**Kick-off: bench-mounted SCARA robot arm**

Our assembly-cell customers need a four-axis SCARA arm to pick, place and press parts from trays around it. We expect 500 a year.

**Work**
- Reach 700 mm, payload 10 kg, vertical stroke 200 mm.
- Cover every radius from 200 to 700 mm, over 110° either side of straight ahead.
- The bare tool shaft must come down to within 25 mm of the mounting face.
- Tool speed 8.5 m/s across and 0.9 m/s vertically. Roll 320° either way at 1,400°/s, reached in 0.1 s with a tool inertia of 0.05 kg m².
- Press with 200 N. Repeat within ±0.03 mm in the plane.

**Safety**
- An emergency stop from full speed, with 10 kg at full reach, takes 1 s at most.
- The load must not drop when power fails.
- If control is lost at full speed, the arm must not strike its own structure. A cheap part may be spoiled.

**Fits**
- Bench: four M8 threads on a 150 mm square, two 6 mm dowels 164 mm apart.
- Existing tool holders clamp a 25 mm shaft end with a flat, over 30 mm, and need an 18 mm passage.
- The separate cabinet supplies 220 V drives, 2.3 kW in all, and 24 V.
- Users need 15 signal lines, two 6 mm air lines and one 4 mm line near the tool.

**Limits**
- Base, without mating plugs, within 210 x 350 mm. Overall height 800 mm at any position.
- Mass 35 kg without cabling, for two people to lift.
- Indoors, 0 to 45 °C, IP20.
- Routine wear parts must be reachable on site without re-laying the cabling.

**Money**
- Works cost €7,500 without the cabinet. Tooling €150,000 for the whole product.
- We are a small automation builder: two fitters with hand tools assemble each arm, and we have no special-purpose machines.

The designer's answer:

## What the work asks of each axis

The hard case is 10 kg at 700 mm. Payload and shaft alone give 11.1 × 0.7² = 5.4 kg m² at the shoulder. With both arms I estimate 10.3 kg m², and 2.2 at the elbow. A repeatability of 0.03 mm at 700 mm is 9 seconds of arc, so neither arm joint may have noticeable play.

## Arms that fold close to the base

1. **Two equal arms of 350 mm.** With the elbow at 150° the tool comes to 2 × 350 × cos 75° = 181 mm. Arms of 400 and 300 mm stop at 205 mm and miss the 200 mm radius.

2. **Strain wave reducers, each with its motor on the joint axis.** Their teeth have no play, the little in their Oldham hubs is divided by 51, and their crossed roller bearings carry the arms. A planetary gear would need a separate bearing and still have play. The 50:1 units give 51:1 with the circular spline as output.

| Axis | Drive | Top speed | Motor speed | Needed | Available |
|---|---|---|---|---|---|
| J1 shoulder | 750 W, size 25 | 445°/s | 3,780 rpm | 80 N m to stop in 1 s, alone | 127 N m peak |
| J2 elbow | 400 W, size 20 | 720°/s | 6,120 rpm | 28 N m to stop in 1 s, alone | 73 N m peak |
| J3 lift | 400 W, belt 1.5:1 | 1,098 mm/s | 3,950 rpm | 200 N | 400 N rated |
| J4 roll | 200 W, belts 14:1 | 1,580°/s | 3,690 rpm | 0.05 × 24.4 / 0.1 = 12 N m for the tool | 18 N m peak |

   By estimate, the weights at full reach load the bearings with 157 of 258 N m at J1 and 60 of 187 N m at J2. A pressing force pushes the tool up and relieves them.

3. **An extruded inner arm, 124 x 68 mm.** It has one section from end to end, with 10 mm flanges, so a die and a saw replace a pattern and a core. At the shoulder opening about 29 mm of upper flange remains: 157 N m / 58 mm / (29 × 10 mm²) = 9 MPa.

## Lift and roll on one shaft

4. **A ball screw spline, 25 mm with an 18 mm bore.** It suits the tool holders and gives both motions on one axis. A separate slide beside a roll spindle would put a motor and a guide at the tip, where mass costs most.

5. **Belts from motors set back toward the elbow.** J3 runs 28 to 42 teeth. J4 needs two stages, 24 to 90 and 15 to 56. Turning J4 alone would lift the shaft by one 25 mm lead a turn, so J3 follows it: 395 rpm more at its motor, 4,350 in all against 6,000.

6. **Brakes on J3 and J4.** The J3 brake's 1.5 N m holds 2π × 1.5 × 1.5 / 0.025 = 565 N, against 109 N of load and shaft. While 24 V is on, a button releases the brakes by hand.

## Cables that swivel instead of stretching

7. **An outside conduit with a cuff on each arm axis.** Solid motor shafts fill the joints, so the cables go round them. The tower stands 171 mm behind the shoulder. With a cuff there, the distance to the elbow would swing between 268 and 521 mm as J1 turns. Leaning the tower's head forward onto the J1 axis keeps it at 350 mm.

8. **Twist spread between two clamps.** The ranges of J1 and J2 add up to 282°. Over about 1.35 m that is 209° a metre, in cable rated for 360. A slack loop in the hood's tail gives J2 a reserve. The harness also carries the 15 signal lines and three air lines to a panel over the elbow.

## A runaway that ends in soft aluminium

9. **Crushable stop noses.** At J1 about 334 J must be absorbed between 133° and 147°, where the arm would meet the tower. A spring would throw the arm back. A nose of 1050 aluminium, 36 mm long and 8 mm high, averages 16 mm wide and upsets at 125 MPa. Upset by 16 mm it takes 125 × 128 × 0.036 × ln(36/20) = 339 J and ends near 144°. The J2 noses are 22 mm long and 9 mm high, and end near 156.5° when J2 runs alone. But if J1 is stopped at full reach, the outer arm swings on at 7.77 × 0.7 / 0.35 = 15.5 rad/s, past the 12.57 they are made for, so they must be sized anew. After a runaway the crushed block is replaced.

## Making 500 a year within the tooling money

- **Pedestal, tower, outer arm:** sand cast A356, then milled. A pedestal billet of 184 x 290 x 191 mm would weigh 28 kg, and die-casting tools would use up the tooling money. The shapes need 1.2° of draft. Pedestal and tower have one core each, the outer arm none.
- **Inner arm:** 6063-T6 extrusion with 1 mm lands that are faced off. Each reducer seat is cut from a milled face, which keeps the seats parallel within 0.02 mm.
- **Hood and small covers:** moulded ABS. The hood needs one slide; the others use two-plate tools, with the tail cover's two side holes drilled afterwards.
- **J1 flange, stop tube, cartridge, cuff seats:** turned 6061. Both seats in the J1 flange are bored in one chucking.
- **Countershaft and bearing spacer:** turned C45, with the shaft's journal ground. **Collars:** turned stainless steel, slit.
- **Drive plates, nut plate, clamps:** laser-cut 6061, with bores and threads machined.
- **Stops:** laser-cut 1050, drilled and milled.
- **User panel, bracket, connector plate, doors:** laser-cut DC01, bent where needed.
- **Large pulleys:** cut from toothed bar. **Hood lugs:** sawn bar. **Circuit boards:** FR4.
- **Bought:** motors, reducers, screw spline, belts, small pulleys, bearings, conduit, cuffs, sockets and fittings.

## Putting it together, and getting back in

1. Build the J1 motor and reducer on their flange and lower them into the pedestal. Add the stops.
2. Bolt on the inner arm through its top opening.
3. Fit the J2 drive to the outer arm, and bolt that on from below.
4. Fit the spline nut and its pulley, then the J4 motor, countershaft and J3 motor, each with its belt on the small pulley.
5. Lower the shaft with its screw nut and plate onto two dowels. Tension the belts with jack screws.
6. Add bracket, user panel, arm covers and tower.
7. Set J1 and J2 straight ahead, and keep them so until both clamps are closed. Draw the harness untwisted from the connector plate through tower, loose conduit and user panel, plug it in and close the arm's clamp.
8. Fit the hood and screw in the conduit's cuffs. Then fit tail cover, tower cover with the second clamp, nut cover, lower collar and battery door.

For belt service the tail cover comes off, J2 goes to 0, and the hood lifts past the conduit. The harness stays in place.

## Against the brief

| Target | Verdict |
|---|---|
| Reach 700 mm, stroke 200 mm | Met: 350 + 350 mm, and 206 mm between the bumpers |
| Payload 10 kg | Met, with speed and acceleration scaled by load and reach |
| 200 to 700 mm over ±110° | Met: 181 mm inside, ±132° at full reach; 200 mm at 110° takes J1 only to 37°, outside the zone closed to J2 |
| Shaft within 25 mm of the mounting face | Met: level with it at the end of the stroke. The upper collar meets its bumper only 3 mm further down, so past the stroke the bare shaft meets the bench first |
| 8.5 m/s across | Met lightly loaded: 7.77 × 0.7 + 12.57 × 0.35 = 9.8 m/s. With 10 kg the controller allows 0.65 × 9.8 = 6.4 m/s, which is short. A stop from 8.5 would take 0.93 s and a later safety timer; the buyer must say whether 10 kg has to move that fast |
| 0.9 m/s vertically | Met: 1.098 m/s |
| Roll 320°, 1,400°/s in 0.1 s | Met by calculation: 360°, 1,580°/s, with 12 N m for the tool and about 2 for rotor and pulleys, of 18 |
| Press 200 N | Met: 400 N rated |
| ±0.03 mm | To be tested |
| Stop in 1 s | Met by calculation from the full speed allowed with 10 kg; the stop is to be tested. J1 alone takes 10.3 × 7.77 / 127 = 0.63 s. With both arms at top speed together J1 must also stop the elbow's swing, which counts at least twice at full reach, and that would take (10.3 × 7.77 + 2 × 2.2 × 12.57) / 127 = 1.07 s. So the controller caps both speeds by the load set in it, which is 10 kg until the user changes it: top speed up to 3 kg, and 5% of it less for each kilogram more. With 10 kg that leaves 65%, and the arm stands after 0.65 × 1.07 = 0.70 s, before the safety timer takes the torque off at 0.8 s |
| Load held without power | Met: 565 N against 109 N |
| Runaway clear of the structure | Missed: the J1 and J2 stops each end their own joint's run in time by calculation, but with J1 past 60° and J2 past 120° to the same side the hood can hit the tower. An extra screw in a spare boss stops J2 at 121°, from half speed only. Before release a crushable stop, proven with both joints at full speed, must catch the outer arm short of the tower; it may widen the zone closed to J2, but not into the 200 to 700 mm over ±110°. The model doesn't have this stop yet. J3's run onto its bumpers, and the lower collar's grip, must be worked out too |
| Bench and tool fits | Met: 150 mm square, dowels 164 mm apart; 25 mm shaft with a 30 mm flat and 18 mm bore |
| 220 V, 2.3 kW | Motors total 1.75 kW rated; input to be tested |
| User lines | Met: outlets 180 to 215 mm from the tool's axis |
| Base 210 x 350 mm | Met: 184 x 311 mm |
| Height 800 mm | Met: 723 mm with the lower collar on its bumper |
| 35 kg | Met: 31 kg |
| 0 to 45 °C, IP20 | To be tested |
| Wear parts reachable | Belt tension: met. Changing the J3 belt, which loops round the shaft, and the J4 belts, whose drives stand under the user panel: to be tested |
| Cost and tooling | Not costed, which must be done before release; served by sand castings, the extruded arm, laser-cut plates and simple moulds |
| Two fitters, hand tools | Open: stop pin, dowels, bearings and clinch nuts are pressed in, so they need a hand press or must come ready fitted |

Trade-offs, which I accept but for the runaway's load on the bearings:
- With J1 past 60°, J2 must stay within 120° to the same side, or the hood nears the tower. The controller holds this limit, which leaves 21 mm.
- J1 and J2 have no brakes. If power fails, relays in the cabinet must short their windings, and that stop is longer; its length is still to be calculated before release.
- Top speed, peak torque and full J3 force are not available together.
- A tool that hangs below the shaft needs a riser or a shortened stroke.
- A runaway also loads the reducer's bearing heavily, so it must be inspected afterwards. This one I can't accept yet: only a cheap part may be spoiled, so the noses' 29 kN must first be checked against the bearing's static rating.
- If a cuff grips the harness, the twist rises to an estimated 320° a metre.

design.py (build123d, millimetres) builds the pieces and their assembly, and ends with product, the parts list, where each made piece names the folder of its shop programs. Its other words: bodies: what moves as one, the first standing still; joins: how the copies of a body hold; joints: a tree, each at 0 in the pose drawn; stops: copies that meet at the end of a range; loops: pins that close a linkage; couples: gears, screws, belts and cables; cables: drawn only; order: each copy with the way it comes from, and how far; show: about six seconds of the product at work; stands: false if it is held, hung or bolted down; mounted: what a wall, door or bench holds; yearly: how many are made in a year; spec: the ratings, loads, sizes and flows of such a product; drives: what moves each axis; tools: tool points with their payload; unit: two parts of one bought reducer or screw; tolerances: datums, sizes and fits that matter, by piece. Part 1 of 4:

FILE: design.py
"""Four-axis SCARA robot: 700 mm reach, 10 kg payload, 200 mm stroke."""

import math
from functools import cache
from typing import NamedTuple

from build123d import *


UP, DOWN, FRONT, BACK, AHEAD, ASTERN = (0, 0, 1), (0, 0, -1), (0, -1, 0), (0, 1, 0), (1, 0, 0), (-1, 0, 0)
PITCH = {3: 0.5, 4: 0.7, 5: 0.8, 6: 1, 10: 1.5}
TAP_DRILL = {3: 2.5, 4: 3.3, 5: 4.2, 6: 5, 10: 8.5}
CLEAR = {3: 3.4, 4: 4.5, 5: 5.5, 6: 6.6, 8: 9, 10: 11}
SINK = {4: 8.96, 6: 13.44, 10: 22.4}  # heads to ISO 10642
FIT, LEAD_IN = 0.03, 0.5  # play of a pilot in its seat, and the chamfer that leads it in
GEAR_FIT = 0.01  # the same for the pilots that centre a motor on its reducer
IN_LINE = 0.02  # tolerance of position for seats and dowels that put two units on one axis
# The same on the outer arm, which is milled from both sides. The Oldham hub takes up the J2 motor's offset, calibration the arm's length, and the play of its pilot that of the screw nut.
ARM_IN_LINE = 0.04
LEVEL, PARALLEL = 0.03, 0.02  # the inner arm's top and the floor of its J2 seat: their height over the J1 seat, plus or minus, and how parallel they lie to it
STOCK, PARTING_STOCK, PRINT = 2, 4, 30  # on castings: machining stock, the same with its draft, length of core prints
DRAFT = math.tan(math.radians(1.2))


class Holes(NamedTuple):
    """Like holes: diameter or thread size, their mouths, the way in, and the depth of the hole or thread."""
    d: float
    at: list
    way: tuple
    depth: float
    kind: str = "drill"  # drill, flat (counterbore), ream or tap
    through: bool = False
    sink: float = 0  # diameter of a countersink

    @property
    def drilled(self):
        """Depth of the full diameter that the drill leaves."""
        return self.depth + (0 if self.through else 2 * PITCH[self.d] if self.kind == "tap" else 1 if self.kind == "ream" else 0)


def circle(count, pcd, z, start=0, x=0):
    turns = [math.radians(start + 360 * k / count) for k in range(count)]
    return [(x + pcd / 2 * math.cos(t), pcd / 2 * math.sin(t), z) for t in turns]


def grid(xs, ys, zs):
    return [(x, y, z) for z in zs for y in ys for x in xs]


def either(value, middle=0):
    return (middle - value, middle + value)


# ---------------------------------------------------------------- axes
ARM1, ARM2 = 350, 350
J1_RANGE, J2_RANGE, J4_RANGE = 132, 150, 360
J2_KEEP_OUT = 120  # its limit while J1 is past 60 degrees to the same side; the hood then stays 21 clear of the tower
STROKE, LIFT_LEFT = 200, 50
J1_POSE, J2_POSE = -60, 92  # from straight ahead, which is -y
J1_SPEED, J2_SPEED, J3_SPEED, J4_SPEED = 445, 720, 1098, 1580
INNER = Rot(0, 0, J1_POSE - 90)
OUTER = INNER * Pos(ARM1, 0, 0) * Rot(0, 0, J2_POSE)
QUILL = OUTER * Pos(ARM2, 0, 0)


# ---------------------------------------------------------------- motors and reducers
class Motor(NamedTuple):
    side: float
    pilot: float
    pcd: float
    screw: int
    shaft: float
    reach: float
    key: float
    end_screw: int
    stator: float
    brake: float
    seal: float = 0  # bore of the O-ring under its flange, where it closes a grease room


class Reducer(NamedTuple):
    outer: float
    ring: float  # height of the crossed roller bearing's outer ring
    height: float
    spline: float
    cup: float
    outer_pcd: float
    inner_pcd: float
    screw: int
    seals: tuple  # bores of the O-rings at the fixed and the output face
    deck: float  # from the motor's face to the fixed face


# The Oldham hub of a size 25 reducer is bored to 15 at most and that of a size 20 to 13, so the J1 and J2 motors have the slimmer shaft of their frames.
J1_MOTOR = Motor(80, 70, 90, 6, 14, 35, 5, 5, 83, 0, 74)
J2_MOTOR = Motor(60, 50, 70, 5, 11, 30, 4, 4, 68, 0, 53)
J3_MOTOR = Motor(60, 50, 70, 5, 14, 30, 5, 5, 68, 27)
J4_MOTOR = Motor(60, 50, 70, 5, 11, 30, 4, 4, 50, 27)
MOTOR_FLANGE, MOTOR_PILOT, MOTOR_SHOULDER, ENCODER_LENGTH, SOCKET_OUT, SOCKET_PITCH = 8, 3, 4, 24, 10, 12
J1_GEAR = Reducer(110, 21, 34, 85, 62.4, 102, 77, 4, (90, 66), 18)
J2_GEAR = Reducer(90, 18, 29, 70, 50.4, 84, 62, 3, (74, 53), 16)
GEAR_RATIO, GEAR_SEAT, WAVE_WEB = 51, 2, 8  # a 50:1 gear gives 51 with the circular spline as its output
CORD, GROOVE_WIDTH, GROOVE_DEPTH = 1.5, 2, 1.15

# ---------------------------------------------------------------- pedestal
FOOT, FOOT_Y, FOOT_TOP, FOOT_RELIEF, RELIEF_HALF, BOLT_SQUARE = 184, 12, 16, 3, 54, 150
COLUMN_HALF, COLUMN_FACET, COLUMN_TOP, COLUMN_WALL, FLOOR_TOP = 70.5, 29.5, 191, 7, 11
BOX_HALF, BOX_BACK, BOX_TOP, BOX_DECK, BOX_FRAME = 64, 210, 178, 17, 14  # connector box behind the column
HATCH_HALF, HATCH_Z, DUCT_HALF, DECK_MARGIN = 50, (24, 157), 24, 1
ARM_Z, ARM_DEPTH = 195, 68
ARM_TOP = ARM_Z + ARM_DEPTH
J1_GEAR_Z = ARM_Z + GEAR_SEAT - J1_GEAR.height
J1_MOTOR_Z = J1_GEAR_Z - J1_GEAR.deck
LEDGE_Z, LEDGE_DEPTH, LEDGE_BORE, TOP_BORE = J1_MOTOR_Z + 3, 18, 108, 130
FLANGE_D, FLANGE_PCD, FLANGE_TOP, FLANGE_PLAY = 129, 120, J1_GEAR_Z + GEAR_SEAT, 0.1


# ---------------------------------------------------------------- end stops of J1 and J2
class Stop(NamedTuple):
    """At each end of the range a striker meets a nose of soft aluminium; the noses lie on +x of the joint's axis."""
    radius: float
    touch: float  # the joint's angle at which the striker meets a nose's pad
    striker: float  # half of the striker's width
    plate: float
    nose: float  # its length
    relief: float  # milled off the nose's underside, so that the striker covers all of its tip


# A runaway at full speed with 10 kg at full reach upsets one nose at 125 MPa, and its block is then changed. The pads take a push by hand.
# J1: 310 J and 24 J from the motor take 16 mm and 29 kN, and end at 144 degrees; the arm would meet the tower at 147, after 520 J.
# J2: 170 J and 7 J take 8 mm and 28 kN, and end at 156.5 degrees
NOSE_TIP, NOSE_ROOT, NOSE_FILLET, STOP_PAD, STOP_PAD_H = 14, 18, 2, 2, 8
STOP_PIN_D, STOP_PIN_L, STOP_PIN_OUT, STOP_PIN_PRESS, RIB_HALF = 16, 75, 11, 0.02, 10
J1_STOP = Stop(95, J1_RANGE + 1, STOP_PIN_D / 2, 10, 36, 2)
J2_STOP = Stop(106, J2_RANGE + 1, RIB_HALF, 15, 22, 6)
# Each J1 block lies in a slot in the pedestal's stop boss, whose end takes the blow from the block's heel; the screw only keeps it there
HEEL_HALF, HEEL_LENGTH, HEEL_CORNER, SLOT_PLAY, SLOT_MOUTH = 15, 24, 7, 0.2, 25
SLOT_Z, SLOT_FLOOR, BOSS_BACK = ARM_Z - STOP_PIN_OUT - 1, 12, 133
HEEL_END = J1_STOP.nose + NOSE_FILLET + HEEL_LENGTH
J2_SHOULDERS = (-20, 30)  # the J2 block's width at a nose's root, to the inside and the outside
J1_STOP_AT, J2_STOP_AT = Pos(0, 0, SLOT_Z) * Rot(0, 0, 90), Pos(ARM1, 0, ARM_TOP) * Rot(0, 0, 180)
# Spare seats narrow a range: holes for a further pin at J1, and bosses under the outer arm for an M10 cap screw, whose head meets the nose 1 degree past the keep-out.
J1_SPARE_ANGLE, J2_SPARE_ANGLE = 20, J2_STOP.touch - J2_KEEP_OUT
SPARE_BOSS_D, SPARE_BOSS_Z = 22, ARM_TOP + J2_STOP.plate + 1


def nose_place(stop, side=1):
    """The middle of a nose's tip; the nose runs along -y from there, the way that the striker comes."""
    return Rot(0, 0, side * (180 - stop.touch)) * Pos(stop.radius, -side * (stop.striker + STOP_PAD), 0) * Rot(0, 0, 90 - 90 * side)


J1_STOPS_AT, J2_NOSES_AT = [J1_STOP_AT * nose_place(J1_STOP, side) for side in (1, -1)], [nose_place(J2_STOP, side) for side in (1, -1)]

# ---------------------------------------------------------------- tower and conduit
TOWER_HALF, TOWER_FACET, TOWER_BEVEL, TOWER_FRONT, TOWER_BACK, TOWER_WALL = 32, 16, 9, 146, 196, 5
TOWER_Y = (TOWER_FRONT + TOWER_BACK) / 2
TOWER_KNEES = [(z, TOWER_FRONT - lean) for z, lean in ((426, 0), (433, 4), (500, 80), (520, 90))]  # height, and y of the front facet
TOWER_BEAD_Z, TOWER_BEAD = (423, 431), 5  # across the front facet, under the gusset
HEAD_R, CHIN_R, CHIN_Z, HEAD_Z, NECK_TOP, NAPE_R = 33, 28, 496, 526, 545, 60
TOWER_TOP, TOWER_RIM_D, TOWER_MOUTH = 552, 80, 42
TOWER_FOOT_HALF, TOWER_FOOT_Y, TOWER_FOOT_TOP, TOWER_SEATS_X = 54, either(33, TOWER_Y), BOX_TOP + 10, 36
SERVICE_HALF, SERVICE_Z, SERVICE_PAD, SERVICE_PAD_HALF, SERVICE_FACE = 23, (232, 352), 14, 30, TOWER_BACK + 2.5  # opening in the tower's back
LID_D, LID_H, LID_EDGE, LID_PCD, LID_SINK, CUFF_THREAD, CUFF_PITCH = 76, 8, 2, 55, 4.3, 40, 1.5
CUFF_D, CUFF_NECK, CUFF_COLLAR, CUFF_BEND, CUFF_ANGLE, CUFF_LEG, CUFF_GRIP, CUFF_BORE = 55, 48, 4, 29, 45, 50, 24, 31
CUFF_FLATS, CUFF_BEAD, CUFF_WINDOW = 46, (0.8, 4), (12, 9)  # spanner flats of its socket; height and width of its bead; the window over its catch
CONDUIT_D, CONDUIT_ROOT, CONDUIT_BORE, CONDUIT_PITCH, CONDUIT_SAG = 42.5, 38, 35, 10, 5

# ---------------------------------------------------------------- inner arm and its covers
ARM_HALF, ARM_EDGE, ARM_CORNER, ARM_ENDS = 62, 58, 5, (-66, 425)
ARM_FLANGE, ARM_CELL, ARM_WEB, ARM_SIDE = 10, 44, 4.5, 5  # walls of the extrusion
ARM_LAND_HALF, ARM_STOCK = 53, 1  # the extrusion has lands above and below, which are faced off: the datums for both reducer seats
ARM_MIDDLE = ARM_Z + ARM_DEPTH / 2
ACCESS_D, GREASE_D, GREASE_DEPTH = 87, 44, 2
CAP_H, CAP_PAD, CAP_SCREWS, COVER_WALL = 8, (64, 40, 2), (51.5, 27), 2.5
COVER_L, COVER_W, COVER_H, COVER_SCREWS, ELBOW_COVER_X = 132, 98, 13, (54, 40), ARM1 + 8


# ---------------------------------------------------------------- belts and pulleys
class Belt(NamedTuple):
    pitch: float
    small: int
    large: int
    length: float
    width: float
    z: float  # underside of its pulleys

    def tip(self, teeth):
        """Outside diameter of a pulley: the cords run above its teeth."""
        return round(teeth * self.pitch / math.pi - {3: 0.76, 5: 1.14}[self.pitch], 2)

    @property
    def groove(self):
        """The HTD groove: its depth, the radius of its floor and that of the teeth's corners."""
        return {3: (1.28, 0.91, 0.3), 5: (2.16, 1.56, 0.5)}[self.pitch]

    @property
    def centres(self):
        spare = self.length - (self.small + self.large) * self.pitch / 2
        return round((spare + math.sqrt(spare ** 2 - 2 * ((self.large - self.small) * self.pitch / math.pi) ** 2)) / 4, 2)

    @property
    def face(self):
        return self.width + 2


LIFT_BELT = Belt(5, 28, 42, 420, 15, 342)
FIRST_BELT = Belt(3, 24, 90, 345, 10, 302)
ROLL_BELT = Belt(5, 15, 56, 575, 20, 316)
FLANK_ANGLE, CHEEK = 7, 1  # of the grooves; thickness of the small pulleys' flanges
J3_X, COUNTER_X = ARM2 - LIFT_BELT.centres, ARM2 - ROLL_BELT.centres
J4_X = COUNTER_X - FIRST_BELT.centres
J3_MOTOR_Z, J4_MOTOR_Z = LIFT_BELT.z + J3_MOTOR.reach + 1, FIRST_BELT.z + J4_MOTOR.reach + 1
J3_CHEEK_D, J4_CHEEK_D, J3_HUB_D, J4_HUB_D, END_WASHER = 48, 28, 30, 17, 3
PLATE, PLATE_HALF, PLATE_EAR, PLATE_SLOTS, PLATE_TRAVEL, JACK_GAP = 10, 32, 25, (-15, 3), 2.5, 12
CARTRIDGE_Z, CARTRIDGE_D, CARTRIDGE_FLANGE, CARTRIDGE_ENDS = 353, 82, 8, (340.5, 381)
BEARING_BORE, BEARING_D, BEARING_W, BEARING_Z = 15, 32, 9, (343, 366)  # 6002-2Z
CIRCLIP_GROOVE, CIRCLIP_T = 33.7, 1.2  # DIN 472
INNER_SHOULDER, COUNTER_WASHER, PRELOAD_H = 19, 4, 1.5  # diameter of what bears on the inner rings; heights of their end washer and of the fitted wave spring
DRIVE_PLATES = [(J4_X, J4_MOTOR_Z - PLATE), (COUNTER_X, CARTRIDGE_Z - PLATE), (J3_X, J3_MOTOR_Z - PLATE)]

# ---------------------------------------------------------------- ball screw spline
SHAFT_D, SHAFT_BORE, SHAFT_LEAD, SHAFT_Z, SHAFT_LENGTH, HELIX_Z, HELIX_TURNS = 25, 18, 25, 150, 520, 214, 19
COLLAR_D, COLLAR_H, COLLAR_Z, COLLAR_SLIT, COLLAR_SCREW_R, COLLAR_SEAT = 40, 13, (190, 656), 1.5, 16, 5
BUMPER_H, OVERTRAVEL = 10, 3  # the collars meet the bumpers so far past each end of the stroke
J3_TRAVEL = [LIFT_LEFT - STROKE - OVERTRAVEL, LIFT_LEFT + OVERTRAVEL]
RING_T, RING_WIDTH, RING_GROOVE, RING_SINK, RING_SEAT = 1.2, 1.75, 24.2, 2.2, 29  # SW 25 snap ring in the shaft, sunk in the upper collar
NUT_RING, NUT_FLANGE_D, NUT_FLANGE, NUT_PCD, NUT_BODY, NUT_TAIL, NUT_PILOT, PULLEY_PCD, PULLEY_WEB = 66, 86, 8, 75, 52, 42, 31, 42, 9
SPLINE_FACE, SCREW_FACE = ROLL_BELT.z, LIFT_BELT.z + LIFT_BELT.face
SPLINE_SEAT, SPLINE_END = 301, COLLAR_Z[0] + COLLAR_H + J3_TRAVEL[1] + BUMPER_H
NUT_PLATE_Z, NUT_PLATE_X, NUT_PLATE_NOSE = 375, (-66, -1), 47
SCREW_SEAT, SCREW_END, SCREW_REGISTER = NUT_PLATE_Z + PLATE, SCREW_FACE + 62, 58
STOP_TUBE_Z, STOP_TUBE_TOP = SCREW_SEAT + NUT_FLANGE, COLLAR_Z[1] + J3_TRAVEL[0] - BUMPER_H
STOP_TUBE_D, STOP_TUBE_BORE, STOP_TUBE_LIP, STOP_TUBE_FLANGE = 50, 45, 28, 5

# ---------------------------------------------------------------- outer arm
DECK_Z, DECK_TOP, KEEL_Z, KEEL_HALF, SKIRT_R, SKIRT_Z, SKIRT_WALL = 287, 292, 282, 55, 74, 267, 7
RIB_X = (131, 201)  # the rib that strikes the J2 stop runs out between these
GATE_FLAT = 85  # where the gate is milled off the deck's edge
J2_GEAR_Z = ARM_TOP - GEAR_SEAT + J2_GEAR.height
J2_MOTOR_Z = J2_GEAR_Z + J2_GEAR.deck
RAIL_Y, RAIL_W, RAIL_X, PAD_R = 54.5, 11, (-36, ARM2 + NUT_PLATE_X[1]), 53
RAIL_STEPS = [(RAIL_X[0], DRIVE_PLATES[0][1]), *[(x + PLATE_EAR + JACK_GAP, z) for (x, _), z in zip(DRIVE_PLATES, [DRIVE_PLATES[1][1], DRIVE_PLATES[2][1], NUT_PLATE_Z])]]
J2_SPOT, SPLINE_SPOT, KEEL_SPOT = 84, 88, 74  # the last is the datum on which the arm lies while the nuts' seats are cut
RELIEF_D, RELIEF_X, RELIEF_Z = 36, J4_X - PLATE_TRAVEL, FIRST_BELT.z - 4  # room for the J4 motor's pulley at the end of its slots
NUT_COVER_X, NUT_COVER_HALF, NUT_COVER_Z, TAIL_X, TAIL_HALF, TAIL_Z, NECK_D, NECK_Z = (-38, 40), 45, 256, -78, 38, 261, 60, (236, 252)
TONGUE_X, TONGUE_HALF = -122, 36  # the nut cover's flat end, which takes its rear screws

# ---------------------------------------------------------------- user panel, connector plate and boards
SHEET, BEND_R = 2, 2
PANEL_Z, PANEL_KNEE, PANEL_SLOPE, PANEL_RUN, PANEL_HALF = 530, 85, 13, 120, 43
SLOPE = Pos(PANEL_KNEE, 0, PANEL_Z) * Rot(0, PANEL_SLOPE, 0)
PANEL_HOLE, CLINCH_HOLE, STANDOFF_HOLE, STUD_HOLE = 12.2, 5.4, 4.2, 4
DSUB_CUT, DSUB_BACK, DSUB_PITCH = (11.4, 28), (10.7, 27.5), 33.3  # shell size A; on the user panel its back keeps the two nuts from turning
LAMP_AT, BUTTON_AT, DSUB_AT, AIR_AT = (62, -13), (22, 0), (52, 0), [(88, 18), (88, -18), (88, 0)]
HOOD_SCREWS = ([(38, y) for y in either(33)], [(100, y) for y in either(33)])  # on the flat, and on the slope
EAR_X, EAR_LENGTH, EAR_HOLE, EAR_NECK, EAR_NUT_HOLE = (-79, -61), 18, 10, 24, 4.2  # the panel's tail, with two ears for the tail cover
LEG_Y, LEG_FOOT, LEG_HEAD, LEG_TOE, LEG_LIP = 45, (-20, 30), (-14, 50), 63, 21  # the bracket under the panel
LEG_Z, LEG_EARTH_AT, DRIVER_HOLE = RAIL_STEPS[0][1], (12, 420), 8
WEB_X, WEB_Z, PORTAL_HALF, PORTAL_TOP = -30, (LEG_Z + 10, PANEL_Z - 12), 23, 435  # its back, with a portal for the J2 motor's cables
LOOP_WINDOW_HALF, LOOP_WINDOW_Z, LOOP_WINDOW_R = 33, (449, 504), 12  # through which the harness's slack loop leaves for the tail and comes back
TRIM_WALL, TRIM_LIP = 2, 1  # the grommet in that window
CLAMP_REACH, CLAMP_HALF, CLAMP_CAP, CLAMP_BORE, CLAMP_SCREWS = 28, 21, 10, 24, 16.5  # the two clamps of the harness
TOWER_CLAMP_Z, BUNDLE_D, GROMMET_LIP = 250, 21, 2
ARM_CLAMP_X, ARM_CLAMP_Y, ARM_CLAMP_Z = 10, SHEET - LEG_Y + CLAMP_REACH, 474  # on the bracket's right leg
BOARD, STANDOFF = 1.6, 8
BRAKE_BOARD, BRAKE_BOARD_AT, BATTERY_BOARD, BOARD_RIM = (62, 46), (12, 425), (70, 30), 4.5
BACK_PLATE, BACK_PLATE_T = (63, 14, 170), 3  # half width, bottom and top
SOCKET_FLANGE, SOCKET_BACK = 2.4, 20
BACK_DSUB_AT, BACK_AIR_AT, EARTH_AT = (-27, 82), [(4, 82), (40, 82), (22, 82)], (0, 31)
DOOR_Z, DOOR_WINDOW, DOOR, DOOR_T, CELL_Z, BATTERY_BOARD_Z = 126, (76, 54), (98, 64), 1.5, 18, -9
REAR = Plane((0, BOX_BACK + BACK_PLATE_T, 0), x_dir=ASTERN, z_dir=BACK).location  # the connector plate's outer face
DOOR_PLACE = REAR * Pos(0, DOOR_Z, 0)


class Socket(NamedTuple):
    """A flange socket to MIL-DTL-26482."""
    at: tuple
    hole: float
    screws: float
    flange: float
    barrel: float


POWER_SOCKET, ENCODER_SOCKET = Socket((-25, 48), 37, 34.93, 42.9, 38.1), Socket((25, 48), 33.8, 31.75, 39.7, 34.9)  # shells 24 and 22
SOCKETS = (POWER_SOCKET, ENCODER_SOCKET)

# ---------------------------------------------------------------- hood
HOOD_Z, HOOD_WALL, HOOD_BAND, HOOD_GAP = DECK_Z, 3, 304, 1.5
# Half of the rim, from the tail forward; the first four stations wrap round the elbow.
HOOD_RIM = [(-125, 0), (-122, 42), (-101, 75), (-55, 89), (10, 90), (90, 88.5), (170, 85), (250, 79.5), (330, 72), (430, 58.5)]
# Lines that run round the hood: their height at each station, and how far the flank has stepped in there.
HOOD_STEP = [9, 8, 5, 1, 0, 0]
HOOD_LINES = dict(
    belly=([365, 365, 365, 364, 362, 358, 352, 346, 340, 335], [0] * 10),
    crease=([427, 427, 427, 425, 421, 413, 401, 388, 376, 366], [0] * 10),
    cheek=([497, 497, 496, 487, 465, 438, 414, 395, 383, 376], [6, 6, 6, 8, *HOOD_STEP]),
    brow=([514, 514, 514, 511, 496, 470, 445, 425, 408, 396], [36, 39, 37, 19, *HOOD_STEP]),
    temple=([546, 546, 546, 544, 534, 512, 490, 470, 450, 432], [38, 42, 40, 20, *HOOD_STEP]),
    crown=([580, 580, 578, 575, 568, 552, 536, 520, 504, 484], [38, 42, 40, 20, *HOOD_STEP]))
# Roof: x, half width and height of the shoulder, height of the ridge.
HOOD_ROOF = [(-140, 52, 536, 544), (-70, 54, 544, 552), (0, 56, 546, 555), (70, 58, 535, 546), (140, 60, 517, 529), (210, 61, 494, 509),
             (280, 62, 466, 478), (350, 60, 436, 445), (420, 56, 404, 411)]
# Nose: height and x of its middle; and how far it falls back toward the sides.
HOOD_NOSE = [(280, 418), (315, 417), (350, 413.5), (385, 406.5), (420, 396), (455, 381), (490, 356), (525, 315), (560, 255), (595, 175)]
HOOD_NOSE_SWEEP = [(0, 0), (18, 1), (36, 4), (50, 8), (58, 12), (64, 19), (70, 36)]
# The spine and the tier beside it: x, half width, height, depth of the scoop along the middle.
HOOD_SPINE = [(205, 38, 506, 0), (240, 40, 505, 2), (295, 41, 490, 5), (355, 42, 471, 3), (425, 42, 446, 0)]
HOOD_TIER = [(205, 45, 503, 0), (240, 47, 498, 0), (295, 49, 478, 0), (355, 50, 450, 0), (425, 50, 417, 0)]
SHIELD_Z, SHIELD_HALF, SHIELD_PROUD = 370, 45, 2
TURRET_D, TURRET_TOP, TURRET_NECK, TURRET_HOLE = 60, 508, 496, 46
WELL_HALF, WELL_END, WINDOW_R, WINDOW_HALF, WINDOW_END = 40, 198, 39, 27.5, 187
BLISTER_X, BLISTER_HALF, BLISTER_Z, BLISTER_DRAFT = (-90, -24), 38, (490, 536), 5  # on the tail
# The tail is a cover of its own. With it off and J2 at 0, the hood lifts past cuff and conduit, and the harness stays as it is.
TAIL_SEAM, TAIL_SEAM_Z, TAIL_SEAM_DRAFT, SEAM_GAP = [(-22, 42), (-135, 50)], 560, 2, 0.3  # x and y of the seam at that height
# Lugs are bonded into shallow seats inside the rim, and screwed to the deck from below.
HOOD_LUGS, TAIL_LUGS = [(-101, 75), (150, 86), (387, 65)], [(-124, 25)]  # on one side
LUG_SIDE, LUG_H, LUG_SEAT = 14, 16, 0.5

# ---------------------------------------------------------------- hole patterns
FOOT_HOLES = Holes(CLEAR[8], grid(either(BOLT_SQUARE / 2), either(BOLT_SQUARE / 2, FOOT_Y), [0]), UP, FOOT_TOP + 1, through=True)
FOOT_SPOTS = Holes(18, [(x, y, FOOT_TOP + 2) for x, y, _ in FOOT_HOLES.at], DOWN, 5, "flat")
FOOT_DOWELS = Holes(6, grid(either(82), [FOOT_Y], [0]), UP, FOOT_TOP + 1, "ream", True)
FLANGE_TAPS = Holes(5, circle(8, FLANGE_PCD, LEDGE_Z, 22.5), DOWN, 10, "tap")
FLANGE_RELIEFS = Holes(18, circle(8, FLANGE_PCD, COLUMN_TOP, 22.5), DOWN, 22, "flat")  # room for chuck and driver
J1_STOP_HOLES = Holes(CLEAR[6], [(0, HEEL_LENGTH / 2 - HEEL_END, J1_STOP.plate)], DOWN, J1_STOP.plate, through=True, sink=SINK[6])
J1_STOP_TAPS = Holes(6, [tuple((at * Pos(x, y, 0)).position) for at in J1_STOPS_AT for x, y, _ in J1_STOP_HOLES.at], DOWN, SLOT_FLOOR, "tap", True)
TOWER_TAPS = Holes(6, grid(either(44), (TOWER_FOOT_Y[0] + 11, TOWER_FOOT_Y[1] - 11), [BOX_TOP]), DOWN, BOX_TOP - HATCH_Z[1] + 1, "tap", True)
BACK_TAPS = Holes(4, grid(either(57), [BOX_BACK], (26, 91, 156)), FRONT, 9, "tap")
J1_MOTOR_TAPS = Holes(6, circle(4, J1_MOTOR.pcd, J1_MOTOR_Z, 45), UP, 10, "tap")
J1_GEAR_TAPS = Holes(4, circle(12, J1_GEAR.outer_pcd, J1_GEAR_Z), DOWN, 10.5, "tap")
FLANGE_HOLES = Holes(CLEAR[5], circle(8, FLANGE_PCD, FLANGE_TOP, 22.5), DOWN, FLANGE_TOP - LEDGE_Z, through=True)
TOWER_HOLES = Holes(CLEAR[6], TOWER_TAPS.at, UP, TOWER_FOOT_TOP - BOX_TOP, through=True)
LID_TAPS = Holes(4, circle(4, LID_PCD, TOWER_TOP), DOWN, 8, "tap")
LID_SINKS = Holes(7.5, circle(4, LID_PCD, LID_H), DOWN, LID_SINK, "flat")
LID_HOLES = Holes(CLEAR[4], LID_SINKS.at, DOWN, LID_H, through=True)
SERVICE_TAPS = Holes(4, grid(either(18), [SERVICE_FACE], (SERVICE_Z[0] - SERVICE_PAD / 2, SERVICE_Z[1] + SERVICE_PAD / 2)), FRONT, 12.5, "tap", True)
J1_ARM_HOLES = Holes(CLEAR[4], circle(16, J1_GEAR.inner_pcd, ARM_Z), UP, ARM_FLANGE, through=True)
J2_ARM_HOLES = Holes(CLEAR[3], circle(16, J2_GEAR.inner_pcd, ARM_TOP, x=ARM1), DOWN, ARM_FLANGE, through=True)
SHOULDER_COVER_TAPS = Holes(3, grid(either(COVER_SCREWS[0]), either(COVER_SCREWS[1]), [ARM_TOP]), DOWN, ARM_FLANGE, "tap", True)
ELBOW_COVER_TAPS = Holes(3, grid(either(COVER_SCREWS[0], ELBOW_COVER_X), either(COVER_SCREWS[1]), [ARM_Z]), UP, ARM_FLANGE, "tap", True)
STOP_PIN_SEATS = Holes(STOP_PIN_D - STOP_PIN_PRESS, [circle(1, 2 * J1_STOP.radius, ARM_Z, turn)[0] for turn in (0, *either(J1_SPARE_ANGLE))], UP, STOP_PIN_L - STOP_PIN_OUT, "flat")
STOP_PIN_HOLES = STOP_PIN_SEATS._replace(d=STOP_PIN_D - 0.25, depth=STOP_PIN_SEATS.depth + 0.5)  # drilled before reaming
J2_STOP_HOLES = Holes(CLEAR[10], grid([121], either(13), [J2_STOP.plate]), DOWN, J2_STOP.plate, through=True, sink=SINK[10])  # either side of the blow's line
J2_STOP_TAPS = Holes(10, [tuple((J2_STOP_AT * Pos(x, y, 0)).position) for x, y, _ in J2_STOP_HOLES.at], DOWN, ARM_FLANGE, "tap", True)
J2_SPARE_TAPS = Holes(10, [circle(1, 2 * J2_STOP.radius, SPARE_BOSS_Z, turn)[0] for turn in either(J2_SPARE_ANGLE)], UP, 14, "tap")
USER_TAPS = Holes(4, grid((222, 258), either(68), [DECK_Z]), UP, DECK_TOP - DECK_Z, "tap", True)  # for the user's cable ties; screws close them
END_TAPS = [Holes(3, grid([x], either(CAP_SCREWS[0]), either(CAP_SCREWS[1], ARM_MIDDLE)), way, 7, "tap") for x, way in zip(ARM_ENDS, (AHEAD, ASTERN))]
J2_GEAR_TAPS = Holes(3, circle(12, J2_GEAR.outer_pcd, J2_GEAR_Z), UP, 8.5, "tap")
J2_MOTOR_TAPS = Holes(5, circle(4, J2_MOTOR.pcd, J2_MOTOR_Z, 45), DOWN, 9.5, "tap")
SPLINE_TAPS = Holes(5, circle(6, NUT_PCD, SPLINE_SEAT, 30, ARM2), DOWN, 10, "tap")
LEG_TAPS = Holes(5, grid((LEG_FOOT[0] + 10, LEG_FOOT[1] - 10), either(RAIL_Y), [LEG_Z]), DOWN, 10, "tap")
PLATE_TAPS = [Holes(5, grid([x + slot for slot in PLATE_SLOTS], either(RAIL_Y), [z]), DOWN, 11, "tap") for x, z in DRIVE_PLATES]
NUT_PLATE_HOLES = Holes(CLEAR[5], grid((-56, -10), either(RAIL_Y), [PLATE]), DOWN, PLATE, through=True)
NUT_PLATE_DOWELS = Holes(5.02, grid([-33], either(RAIL_Y), [PLATE]), DOWN, PLATE, "ream", True)  # a slip fit; the dowels are tight in the rails
NUT_PLATE_TAPS = Holes(5, circle(6, NUT_PCD, PLATE), DOWN, PLATE, "tap", True)
RAIL_TAPS = Holes(5, [(ARM2 + x, y, NUT_PLATE_Z) for x, y, _ in NUT_PLATE_HOLES.at], DOWN, 12, "tap")
RAIL_DOWELS = Holes(5, [(ARM2 + x, y, NUT_PLATE_Z) for x, y, _ in NUT_PLATE_DOWELS.at], DOWN, 9, "ream")
NUT_COVER_SCREWS = grid([-8], either(39.5), [KEEL_Z]) + grid([TONGUE_X + 18], either(28), [KEEL_Z])
NUT_COVER_TAPS = [Holes(3, [(ARM2 + x, y, z) for x, y, z in NUT_COVER_SCREWS[:2]], UP, 7, "tap"),
                  Holes(3, [(ARM2 + x, y, z) for x, y, z in NUT_COVER_SCREWS[2:]], UP, DECK_TOP - KEEL_Z, "tap", True)]
DRIVE_TAPS = Holes(5, circle(4, J3_MOTOR.pcd, PLATE, 45), DOWN, PLATE, "tap", True)
JACK_TAPS = Holes(4, grid([PLATE_EAR], either(RAIL_Y), [PLATE / 2]), ASTERN, 11, "tap")
CARTRIDGE_HOLES = Holes(CLEAR[5], circle(4, J3_MOTOR.pcd, CARTRIDGE_Z + CARTRIDGE_FLANGE, 45), DOWN, CARTRIDGE_FLANGE, through=True)
STOP_TUBE_HOLES = Holes(CLEAR[5], circle(6, NUT_PCD, STOP_TUBE_Z), UP, STOP_TUBE_FLANGE, through=True)
PULLEY_HOLES = Holes(CLEAR[4], circle(6, PULLEY_PCD, 0), UP, PULLEY_WEB, through=True)
LIGHTENING_HOLES = Holes(18, circle(6, 53, 0), UP, FIRST_BELT.face, through=True)
LUG_TAP = Holes(4, [(0, 0, 0)], UP, LUG_H, "tap", True)
SADDLE_HOLES = Holes(CLEAR[4], grid(either(CLAMP_SCREWS), [-CLAMP_REACH], [PLATE / 2]), BACK, CLAMP_REACH, through=True)
CAP_TAPS = Holes(4, grid(either(CLAMP_SCREWS), [0], [PLATE / 2]), BACK, CLAMP_CAP, "tap", True)
DOOR_SCREWS = grid(either(DOOR[0] / 2 - 5), either(DOOR[1] / 2 - 8), [0])
HOLDER_SCREWS = grid(either(12), [CELL_Z], [0])


# ================================================================ features
def rod(d, z0, z1, at=((0, 0),), mode=Mode.ADD):
    with Locations(*[(p[0], p[1], (z0 + z1) / 2) for p in at]):
        Cylinder(d / 2, abs(z1 - z0), mode=mode)


def bore(d, z0, z1, at=((0, 0),)):
    rod(d, z0, z1, at, Mode.SUBTRACT)


def block(xs, ys, zs, mode=Mode.ADD):
    with Locations(tuple(sum(span) / 2 for span in (xs, ys, zs))):
        Box(*(abs(span[1] - span[0]) for span in (xs, ys, zs)), mode=mode)


def spun(points):
    """A solid of revolution about Z from (radius, z) corners."""
    return Solid.revolve(Face(Wire.make_polygon([(r, 0, z) for r, z in points])), 360, Axis.Z)


def turned(points, x=0, mode=Mode.ADD):
    with BuildSketch(Plane.XZ.shift_origin((x, 0, 0))) as section:
        Polygon(*points, align=None)
    revolve(section.sketch, Axis((x, 0, 0), UP), mode=mode)


def seat(d, mouth, floor, x=0):
    """A bore with a lead-in at its mouth."""
    turned([(0, mouth), (d / 2 + LEAD_IN, mouth), (d / 2, mouth + math.copysign(LEAD_IN, floor - mouth)), (d / 2, floor), (0, floor)], x, Mode.SUBTRACT)


def groove_d(seal):
    """Middle diameter of the face groove for an O-ring of that bore."""
    return seal + CORD


def seal_groove(seal, face, way, x=0):
    inner, floor = (groove_d(seal) - GROOVE_WIDTH) / 2, face + way * GROOVE_DEPTH
    turned([(inner, face), (inner + GROOVE_WIDTH, face), (inner + GROOVE_WIDTH, floor), (inner, floor)], x, Mode.SUBTRACT)


def drill(*patterns):
    for holes in patterns:
        r, sink = holes.d / 2, holes.sink / 2
        points = [(0, 0), *([(sink, 0), (r, sink - r)] if sink else [(r, 0)]), (r, holes.depth)]
        if holes.through or holes.kind == "flat":
            points.append((0, holes.depth))
        else:
            core = {"tap": TAP_DRILL.get(holes.d, 0) / 2, "ream": r - 0.1}.get(holes.kind, r)
            points += [(core, holes.depth), (core, holes.drilled)] * (core < r) + [(0, holes.drilled + 0.6 * core)]
        with Locations(*[Plane(p, z_dir=holes.way) for p in holes.at]):
            add(spun(points), mode=Mode.SUBTRACT)


def rounded(corners, z=0):
    """A level face from corners (x, y, radius)."""
    with BuildSketch(Plane.XY.offset(z)) as plan:
        Polygon(*[c[:2] for c in corners], align=None)
        for x, y, radius in corners:
            if radius:
                fillet(plan.vertices().sort_by_distance((x, y, 0))[0], radius)
    return plan.sketch.face()


def mirrored(half):
    """Corners (x, y, radius) of the +x half, from front to back, completed by the other half."""
    return [*half, *[(-x, y, r) for x, y, r in half[::-1] if x]]


def tapered(plan, *levels):
    """Ruled through plan(inset, z) for each (z, inset)."""
    return Solid.make_loft([plan(inset, z).outer_wire() for z, inset in levels], ruled=True)


def pad(xs, ys, radius):
    """A plan for tapered(): a rectangle with round corners."""
    return lambda inset, z: rounded([(x, y, max(radius - inset, 0.5)) for x, y in (
        (xs[0] + inset, ys[0] + inset), (xs[1] - inset, ys[0] + inset), (xs[1] - inset, ys[1] - inset), (xs[0] + inset, ys[1] - inset))], z)


def drafted_across(half, ys, zs, radius, bevel=0, slope=DRAFT):
    """A block that is drawn along x: ys and zs hold on the parting plane, and shrink toward both sides."""
    side = [(half - bevel, (half - bevel) * slope), (half, half * slope + bevel)][not bevel:]
    levels = [*[(-x, inset) for x, inset in side[::-1]], (0, 0), *side]
    return Solid.make_loft([Plane.YZ * pad(ys, zs, radius)(inset, x).outer_wire() for x, inset in levels], ruled=True)


# ================================================================ pedestal
def column_plan(z):
    ridge = COLUMN_HALF + COLUMN_FACET * DRAFT
    return rounded(mirrored([(0, -ridge, 0), *[(x, y, 30) for x, y in ((COLUMN_FACET, -COLUMN_HALF), (COLUMN_HALF, -COLUMN_FACET), (COLUMN_HALF, COLUMN_FACET), (COLUMN_FACET, COLUMN_HALF))], (0, ridge, 0)]), z)


def pedestal_casting():
    """The pedestal's outside as cast. It is parted on its middle plane, with stock on the faces that are milled."""
    lean, (front, back), low = FOOT / 2 * DRAFT, either(FOOT / 2, FOOT_Y), -PARTING_STOCK - 1
    with BuildPart() as body:
        extrude(rounded(mirrored([(0, front - lean / 2, 0), (FOOT / 2, front + lean / 2, 9), (FOOT / 2, back - lean / 2, 9), (0, back + lean / 2, 0)]), low), 30, dir=UP)
        with BuildSketch(Plane.XZ) as section:
            Polygon((-FOOT / 2, low), (FOOT / 2, low), (FOOT / 2, FOOT_TOP - 2.2), (FOOT / 2 - 1.5, FOOT_TOP - 0.7), (0, FOOT_TOP + 1.2),
                    (1.5 - FOOT / 2, FOOT_TOP - 0.7), (-FOOT / 2, FOOT_TOP - 2.2), align=None)
        extrude(section.sketch, 120, both=True, mode=Mode.INTERSECT)
        extrude(column_plan(low), COLUMN_TOP - 2 * low, dir=UP)
        add(tapered(lambda inset, z: Face(column_plan(z).outer_wire().offset_2d(-inset)), (FOOT_TOP - 3, -5), (FOOT_TOP + 2, -1), (FOOT_TOP + 6, 0.3)))
        add(drafted_across(BOX_HALF, (0, BOX_BACK + PARTING_STOCK), (low - 5, BOX_TOP + PARTING_STOCK), 3))
        add(drafted_across(BOX_HALF, (10, BOSS_BACK), (BOX_TOP - 20, COLUMN_TOP + 2 * PARTING_STOCK), 3))
        add(drafted_across(FOOT, (-FOOT, 2 * BOX_BACK), (-PARTING_STOCK, COLUMN_TOP + PARTING_STOCK), 3), mode=Mode.INTERSECT)
    return body.part


def pedestal_core():
    """The room in column and box, with the prints that run out through its three mouths."""
    under, wall, ledge, mouth = LEDGE_Z - LEDGE_DEPTH, COLUMN_HALF - COLUMN_WALL, LEDGE_BORE / 2 - STOCK, TOP_BORE / 2 - STOCK
    with BuildPart() as room:
        turned([(0, FLOOR_TOP - 1.5), (wall - 5, FLOOR_TOP), (wall, FLOOR_TOP + 5), (wall, under - 8), (ledge, under), (ledge, LEDGE_Z + STOCK), (mouth, LEDGE_Z + STOCK + 0.5),
                (mouth, COLUMN_TOP + PRINT), (0, COLUMN_TOP + PRINT + 3)])
        inside = BOX_HALF - COLUMN_WALL
        add(drafted_across(inside - 1, (10, 100), (FLOOR_TOP + 0.5, under - 9), 8, 4))
        add(drafted_across(inside, (COLUMN_HALF + 2, BOX_BACK - BOX_FRAME), (FLOOR_TOP, BOX_TOP - BOX_DECK + 1), 8, 4))
        add(drafted_across(inside - 1, (COLUMN_HALF + 4, BOSS_BACK - 10), (BOX_TOP - 50, SLOT_Z - SLOT_FLOOR + 1), 8, 4))
        add(drafted_across(HATCH_HALF, (BOX_BACK - 30, BOX_BACK + PRINT), HATCH_Z, 5))
        add(drafted_across(DUCT_HALF, either(DUCT_HALF, TOWER_Y), (BOX_TOP - 30, BOX_TOP + PRINT), 6))
    return room.part


def stop_slot():
    """Round a J1 block, and open toward the pin; it leaves the nose room to spread."""
    half = HEEL_HALF + SLOT_PLAY
    return rounded(mirrored([(half, -HEEL_END, HEEL_CORNER), (half, SLOT_MOUTH, 0)]))


def make_pedestal():
    with BuildPart() as part:
        add(pedestal_casting())
        add(pedestal_core(), mode=Mode.SUBTRACT)
        block(either(FOOT), (-FOOT, BOX_BACK), (0, COLUMN_TOP), Mode.INTERSECT)
        block(either(RELIEF_HALF), (-FOOT, 2 * BOX_BACK), (0, FOOT_RELIEF), Mode.SUBTRACT)
        block(either(FOOT), (BOSS_BACK + DECK_MARGIN, 2 * BOX_BACK), (BOX_TOP, COLUMN_TOP), Mode.SUBTRACT)
        for at in J1_STOPS_AT:
            extrude(at * stop_slot(), J1_STOP.plate, dir=UP, mode=Mode.SUBTRACT)
        bore(TOP_BORE, LEDGE_Z, COLUMN_TOP)
        seat(LEDGE_BORE, LEDGE_Z, LEDGE_Z - LEDGE_DEPTH - 2)
        drill(FOOT_HOLES, FOOT_SPOTS, FOOT_DOWELS, FLANGE_RELIEFS, FLANGE_TAPS, J1_STOP_TAPS, TOWER_TAPS, BACK_TAPS)
    return part.part


def make_j1_flange():
    """Carries the J1 motor below and the reducer above, and drops into the pedestal with both; the motor's seat runs through, so that both seats are bored at once."""
    pilot, rim = (LEDGE_BORE - FLANGE_PLAY) / 2, FLANGE_D / 2
    with BuildPart() as part:
        turned([(0, J1_MOTOR_Z), (pilot - LEAD_IN, J1_MOTOR_Z), (pilot, J1_MOTOR_Z + LEAD_IN), (pilot, LEDGE_Z), (rim - LEAD_IN, LEDGE_Z),
                (rim, LEDGE_Z + LEAD_IN), (rim, FLANGE_TOP), (0, FLANGE_TOP)])
        seat(J1_MOTOR.pilot, J1_MOTOR_Z, FLANGE_TOP)
        seat(J1_GEAR.outer, FLANGE_TOP, J1_GEAR_Z)
        seal_groove(J1_GEAR.seals[0], J1_GEAR_Z, -1)
        seal_groove(J1_MOTOR.seal, J1_MOTOR_Z, 1)
        drill(J1_MOTOR_TAPS, J1_GEAR_TAPS, FLANGE_HOLES)
    return part.part


def nose_side(stop):
    """Corners (x, y, radius) of a nose's +x flank, from the root to the tip."""
    return [(NOSE_ROOT / 2, -stop.nose - NOSE_FILLET, NOSE_FILLET), (NOSE_TIP / 2, 0, 0)]


def j1_stop_outline():
    return rounded(mirrored([(HEEL_HALF, -HEEL_END, HEEL_CORNER), (HEEL_HALF, HEEL_LENGTH - HEEL_END, 2), *nose_side(J1_STOP)]))


def j2_stop_outline():
    (inner, outer), (root, tip) = J2_SHOULDERS, nose_side(J2_STOP)
    corners = [(inner, root[1], 2), *[(-x, y, radius) for x, y, radius in (root, tip)], tip, root, (outer, root[1], 2)]
    half = [(*tuple((J2_NOSES_AT[0] * Pos(x, y, 0)).position)[:2], radius) for x, y, radius in corners]
    return rounded([*[(x, -y, radius) for x, y, radius in half], *half[::-1]])


def stop_block(stop, outline, noses_at, holes):
    with BuildPart() as part:
        extrude(outline, stop.plate, dir=UP)
        with Locations(*noses_at):
            Box(2 * NOSE_ROOT, 2 * stop.nose, 2 * stop.relief, mode=Mode.SUBTRACT)
        drill(holes)
    return part.part


def make_j1_stop():
    """One of two that lie in the pedestal, in the way of the pin under the inner arm."""
    return stop_block(J1_STOP, j1_stop_outline(), [Pos()], J1_STOP_HOLES)


def make_j2_stop():
    """Lies on the inner arm, in the way of the rib under the outer arm."""
    return stop_block(J2_STOP, j2_stop_outline(), J2_NOSES_AT, J2_STOP_HOLES)


def panel_cuts(holes=(), dsub=None, dsub_turn=0):
    """Cuts for panel fittings, in the sketch that is open."""
    if holes:
        with Locations(*holes):
            Circle(PANEL_HOLE / 2, mode=Mode.SUBTRACT)
    if dsub:
        with Locations(Location(dsub, dsub_turn)):
            RectangleRounded(*DSUB_CUT, 2, mode=Mode.SUBTRACT)


BACK_PLATE_TAPS = Holes(3, [p for socket in SOCKETS for p in grid(*[either(socket.screws / 2, v) for v in socket.at], [0])]
                        + [(x, BACK_DSUB_AT[1], 0) for x in either(DSUB_PITCH / 2, BACK_DSUB_AT[0])] + [(x, y + DOOR_Z, 0) for x, y, _ in DOOR_SCREWS], DOWN, BACK_PLATE_T, "tap", True)


def make_connector_plate():
    half, bottom, top = BACK_PLATE
    with BuildPart() as part:
        with BuildSketch():
            with Locations((0, (bottom + top) / 2)):
                RectangleRounded(2 * half, top - bottom, 4)
            with Locations((0, DOOR_Z)):
                RectangleRounded(*DOOR_WINDOW, 3, mode=Mode.SUBTRACT)
            for socket in SOCKETS:
                with Locations(socket.at):
                    Circle(socket.hole / 2, mode=Mode.SUBTRACT)
            with Locations(*[(x, z) for x, _, z in BACK_TAPS.at]):
                Circle(CLEAR[4] / 2, mode=Mode.SUBTRACT)
            with Locations(EARTH_AT):
                Circle(STUD_HOLE / 2, mode=Mode.SUBTRACT)
            panel_cuts(BACK_AIR_AT, BACK_DSUB_AT, 90)
        extrude(amount=-BACK_PLATE_T)
        drill(BACK_PLATE_TAPS)
    return part.part


def board_holes(size, at=(0, 0)):
    return grid(either(size[0] / 2 - BOARD_RIM, at[0]), either(size[1] / 2 - BOARD_RIM, at[1]), [0])

def make_battery_door():
    with BuildPart() as part:
        with BuildSketch():
            RectangleRounded(*DOOR, 4)
            with Locations(*DOOR_SCREWS):
                Circle(CLEAR[3] / 2, mode=Mode.SUBTRACT)
            with Locations(*board_holes(BATTERY_BOARD, (0, BATTERY_BOARD_Z)), *HOLDER_SCREWS):
                Circle(STANDOFF_HOLE / 2, mode=Mode.SUBTRACT)
        extrude(amount=DOOR_T)
    return part.part


def circuit_board(size):
    with BuildPart() as part:
        with BuildSketch():
            RectangleRounded(*size, 2)
            with Locations(*board_holes(size)):
                Circle(1.6, mode=Mode.SUBTRACT)
        extrude(amount=BOARD)
    return part.part


def make_battery_board():
    return circuit_board(BATTERY_BOARD)


def make_brake_board():
    return circuit_board(BRAKE_BOARD)


# ================================================================ tower
def tower_body(inset=0):
    """Column, gusset and head; with inset the cable way inside them."""
    half, facet, far = TOWER_HALF - inset, TOWER_FACET - 0.41 * inset, TOWER_BACK + 20

    def column(front, z):
        slant = 1 if front == TOWER_FRONT else 1.5  # the gusset's wall and draft are measured along y
        front += inset * slant
        return rounded(mirrored([(0, front - facet * DRAFT * slant, 0), (facet, front, 3), (half, front + half - facet + 1, 3), (half, far, 0)]), z)

    def head(radius, z):
        with BuildSketch(Plane.XY.offset(z)) as plan:
            Circle(radius - inset)
            Rectangle(2 * (radius - inset), far - 5, align=(Align.CENTER, Align.MIN))
        return plan.sketch.face()

    with BuildPart() as body:
        add(tapered(column, (BOX_TOP + 2 - 2 * PRINT * bool(inset), TOWER_FRONT), *TOWER_KNEES[:-1], (HEAD_Z - 2, TOWER_KNEES[-1][1])))
        with BuildPart():
            add(tapered(head, (CHIN_Z - 4, CHIN_R - 0.7), (HEAD_Z - 3, HEAD_R), (TOWER_TOP + 5, HEAD_R)))
            add(drafted_across(40, (-60, far + 20), (CHIN_Z + inset, 600), 2, slope=0.06), mode=Mode.INTERSECT)
        back = TOWER_BACK + 0.7 - (inset and 10)
        add(drafted_across(half + 2, (-120, back), (0, NECK_TOP - inset), NAPE_R - inset, TOWER_BEVEL - 0.6 * inset), mode=Mode.INTERSECT)
        add(drafted_across(40, (-120, far), (BOX_TOP - PRINT, 600), 2), mode=Mode.INTERSECT)
    return body.part


def tower_casting():
    """The tower's outside as cast, parted on its middle plane."""
    (front, back), (low, high), rim = TOWER_FOOT_Y, SERVICE_Z, TOWER_RIM_D / 2
    with BuildPart() as body:
        extrude(rounded(mirrored([(0, front - TOWER_FOOT_HALF * DRAFT, 0), (TOWER_FOOT_HALF, front, 8), (TOWER_FOOT_HALF, back, 8), (0, back + TOWER_FOOT_HALF * DRAFT, 0)]), BOX_TOP - 10), 30, dir=UP)
        add(drafted_across(FOOT / 2, (0, 2 * back), (BOX_TOP - PARTING_STOCK, TOWER_FOOT_TOP + STOCK + 1), 3), mode=Mode.INTERSECT)
        add(tower_body())
        turned([(0, HEAD_Z), (HEAD_R - 1, HEAD_Z), (HEAD_R + 0.4, HEAD_Z + 2), (HEAD_R + 0.4, NECK_TOP - 2), (rim, NECK_TOP + 2), (rim, TOWER_TOP + STOCK),
                (TOWER_MOUTH / 2 - 1, TOWER_TOP + PARTING_STOCK), (0, TOWER_TOP + PARTING_STOCK)])
        add(drafted_across(TOWER_HALF - 1, (0, rim + 8), (HEAD_Z + 4, NECK_TOP + 4), 5, 4))
        add(drafted_across(TOWER_FACET - 1, (TOWER_FRONT - TOWER_BEAD, TOWER_FRONT + 4), TOWER_BEAD_Z, 3))
        add(drafted_across(SERVICE_PAD_HALF, (TOWER_BACK - TOWER_BEVEL - 2, SERVICE_FACE + STOCK + 1), (low - SERVICE_PAD, high + SERVICE_PAD), 2))
    return body.part


def tower_core():
    with BuildPart() as room:
        add(tower_body(TOWER_WALL))
        r, ceiling = TOWER_MOUTH / 2, NECK_TOP - TOWER_WALL  # the mouth is flared where the harness bends into it
        turned([(0, ceiling - 10), (r + 4, ceiling - 10), (r + 4, ceiling - 1), (r + 1, ceiling + 2), (r, ceiling + 6), (r, TOWER_TOP + PRINT), (0, TOWER_TOP + PRINT + 1)])
        add(drafted_across(SERVICE_HALF, (TOWER_BACK - 25, SERVICE_FACE + PRINT), SERVICE_Z, 5))
    return room.part


def make_tower():
    with BuildPart() as part:
        add(tower_casting())
        add(tower_core(), mode=Mode.SUBTRACT)
        block(either(FOOT), either(2 * BOX_BACK), (BOX_TOP, TOWER_TOP), Mode.INTERSECT)
        block(either(FOOT), (SERVICE_FACE, 2 * BOX_BACK), (SERVICE_Z[0] - 2 * SERVICE_PAD, TOWER_TOP), Mode.SUBTRACT)
        for side in (-1, 1):
            block((side * TOWER_SEATS_X, side * FOOT), (0, 2 * BOX_BACK), (TOWER_FOOT_TOP, TOWER_FOOT_TOP + 2 * STOCK), Mode.SUBTRACT)
        drill(TOWER_HOLES, LID_TAPS, SERVICE_TAPS)
    return part.part


def make_tower_cover():
    with BuildPart() as part:
        with BuildSketch():
            with Locations((0, sum(SERVICE_Z) / 2)):
                RectangleRounded(2 * (SERVICE_PAD_HALF - 1), SERVICE_Z[1] - SERVICE_Z[0] + 2 * (SERVICE_PAD - 1), 4)
            with Locations(*[(x, z) for x, _, z in SERVICE_TAPS.at], *[(x, TOWER_CLAMP_Z) for x in either(CLAMP_SCREWS)]):
                Circle(CLEAR[4] / 2, mode=Mode.SUBTRACT)
        extrude(amount=DOOR_T)
    return part.part


def clamp_half(back):
    """Half of a harness clamp, from the parting face through the bundle's middle to y = back."""
    with BuildSketch() as outline:
        Circle(CLAMP_BORE / 2 + 4)
        RectangleRounded(2 * CLAMP_HALF, 2 * abs(back), 2 if back > 0 else 0.5)
        Rectangle(4 * CLAMP_HALF, 4 * CLAMP_REACH, align=(Align.CENTER, Align.MIN if back > 0 else Align.MAX), mode=Mode.INTERSECT)
        Circle(CLAMP_BORE / 2, mode=Mode.SUBTRACT)
    return outline.sketch.face()


def make_clamp_saddle():
    """Stands on the tower cover or the bracket; two screws through it draw the cap down on the grommet round the harness."""
    with BuildPart() as part:
        extrude(clamp_half(-CLAMP_REACH), PLATE, dir=UP)
        drill(SADDLE_HOLES)
    return part.part


def make_clamp_cap():
    with BuildPart() as part:
        extrude(clamp_half(CLAMP_CAP), PLATE, dir=UP)
        drill(CAP_TAPS)
    return part.part


def make_cuff_seat():
    """Lid of the tower and of the user panel, tapped M40x1.5 for a swivel cuff."""
    with BuildPart() as part:
        turned([(CUFF_THREAD / 2, 0), (LID_D / 2, 0), (LID_D / 2, LID_H - LID_EDGE), (LID_D / 2 - LID_EDGE, LID_H), (CUFF_THREAD / 2, LID_H)])
        drill(LID_HOLES, LID_SINKS)
    return part.part


# ================================================================ inner arm
def arm_outline(inset=0, z=0):
    """The extrusion's outline, across and up from its middle: flat above and below, with crowned sides."""
    half, edge, high = ARM_HALF - inset, ARM_EDGE - inset, ARM_DEPTH / 2 - inset
    with BuildSketch(Plane.XY.offset(z)) as outline:
        with BuildLine():
            Polyline((edge, -high), (half + 0.8, 0), (edge, high), (-edge, high), (-half - 0.8, 0), (-edge, -high), close=True)
        make_face()
        fillet(outline.vertices().filter_by_position(Axis.Y, -1, 1), 110)
        fillet([v for v in outline.vertices() if abs(v.Y) > high - 0.1], max(ARM_CORNER - inset, 1))
    return outline.sketch.face()


def arm_section(stock=0):
    """With stock, the section as extruded."""
    inside = ARM_DEPTH / 2 - ARM_FLANGE
    with BuildSketch() as section:
        add(arm_outline())
        if stock:
            RectangleRounded(2 * ARM_LAND_HALF, ARM_DEPTH + 2 * stock, stock / 2)
        RectangleRounded(2 * ARM_CELL, 2 * inside, 2, mode=Mode.SUBTRACT)
        with Locations(*[(y, 0) for y in either((ARM_CELL + ARM_WEB + ARM_HALF - ARM_SIDE - 1) / 2)]):
            RectangleRounded(ARM_HALF - ARM_SIDE - 1 - ARM_CELL - ARM_WEB, 2 * inside - 4, 3, mode=Mode.SUBTRACT)
    return section.sketch


def make_inner_arm():
    with BuildPart() as part:
        extrude(Plane((ARM_ENDS[0], 0, ARM_MIDDLE), x_dir=BACK, z_dir=AHEAD) * arm_section(), ARM_ENDS[1] - ARM_ENDS[0], dir=AHEAD)
        for gear, x, face, way in ((J1_GEAR, 0, ARM_Z, 1), (J2_GEAR, ARM1, ARM_TOP, -1)):
            seat(gear.spline, face, face + way * GEAR_SEAT, x)
            seal_groove(gear.seals[1], face + way * GEAR_SEAT, way, x)
            bore(GREASE_D, face, face + way * (GEAR_SEAT + GREASE_DEPTH), [(x, 0)])
            bore(ACCESS_D, face + way * (ARM_DEPTH - ARM_FLANGE - 2), face + way * ARM_DEPTH, [(x, 0)])
        drill(J1_ARM_HOLES, J2_ARM_HOLES, SHOULDER_COVER_TAPS, ELBOW_COVER_TAPS, STOP_PIN_HOLES, STOP_PIN_SEATS, J2_STOP_TAPS, *END_TAPS)
    return part.part


def notch(at, toward, grow, z0, z1):
    """A drafted recess for a screw's head, open toward the cover's side; z0 is its floor."""
    with BuildPart() as recess:
        with BuildSketch(Plane(origin=(*at[:2], z0), x_dir=toward, z_dir=UP)):
            with Locations((10, 0)):
                SlotCenterToCenter(20, 7 + 2 * grow)
        extrude(amount=z1 - z0, taper=-2)
    return recess.part
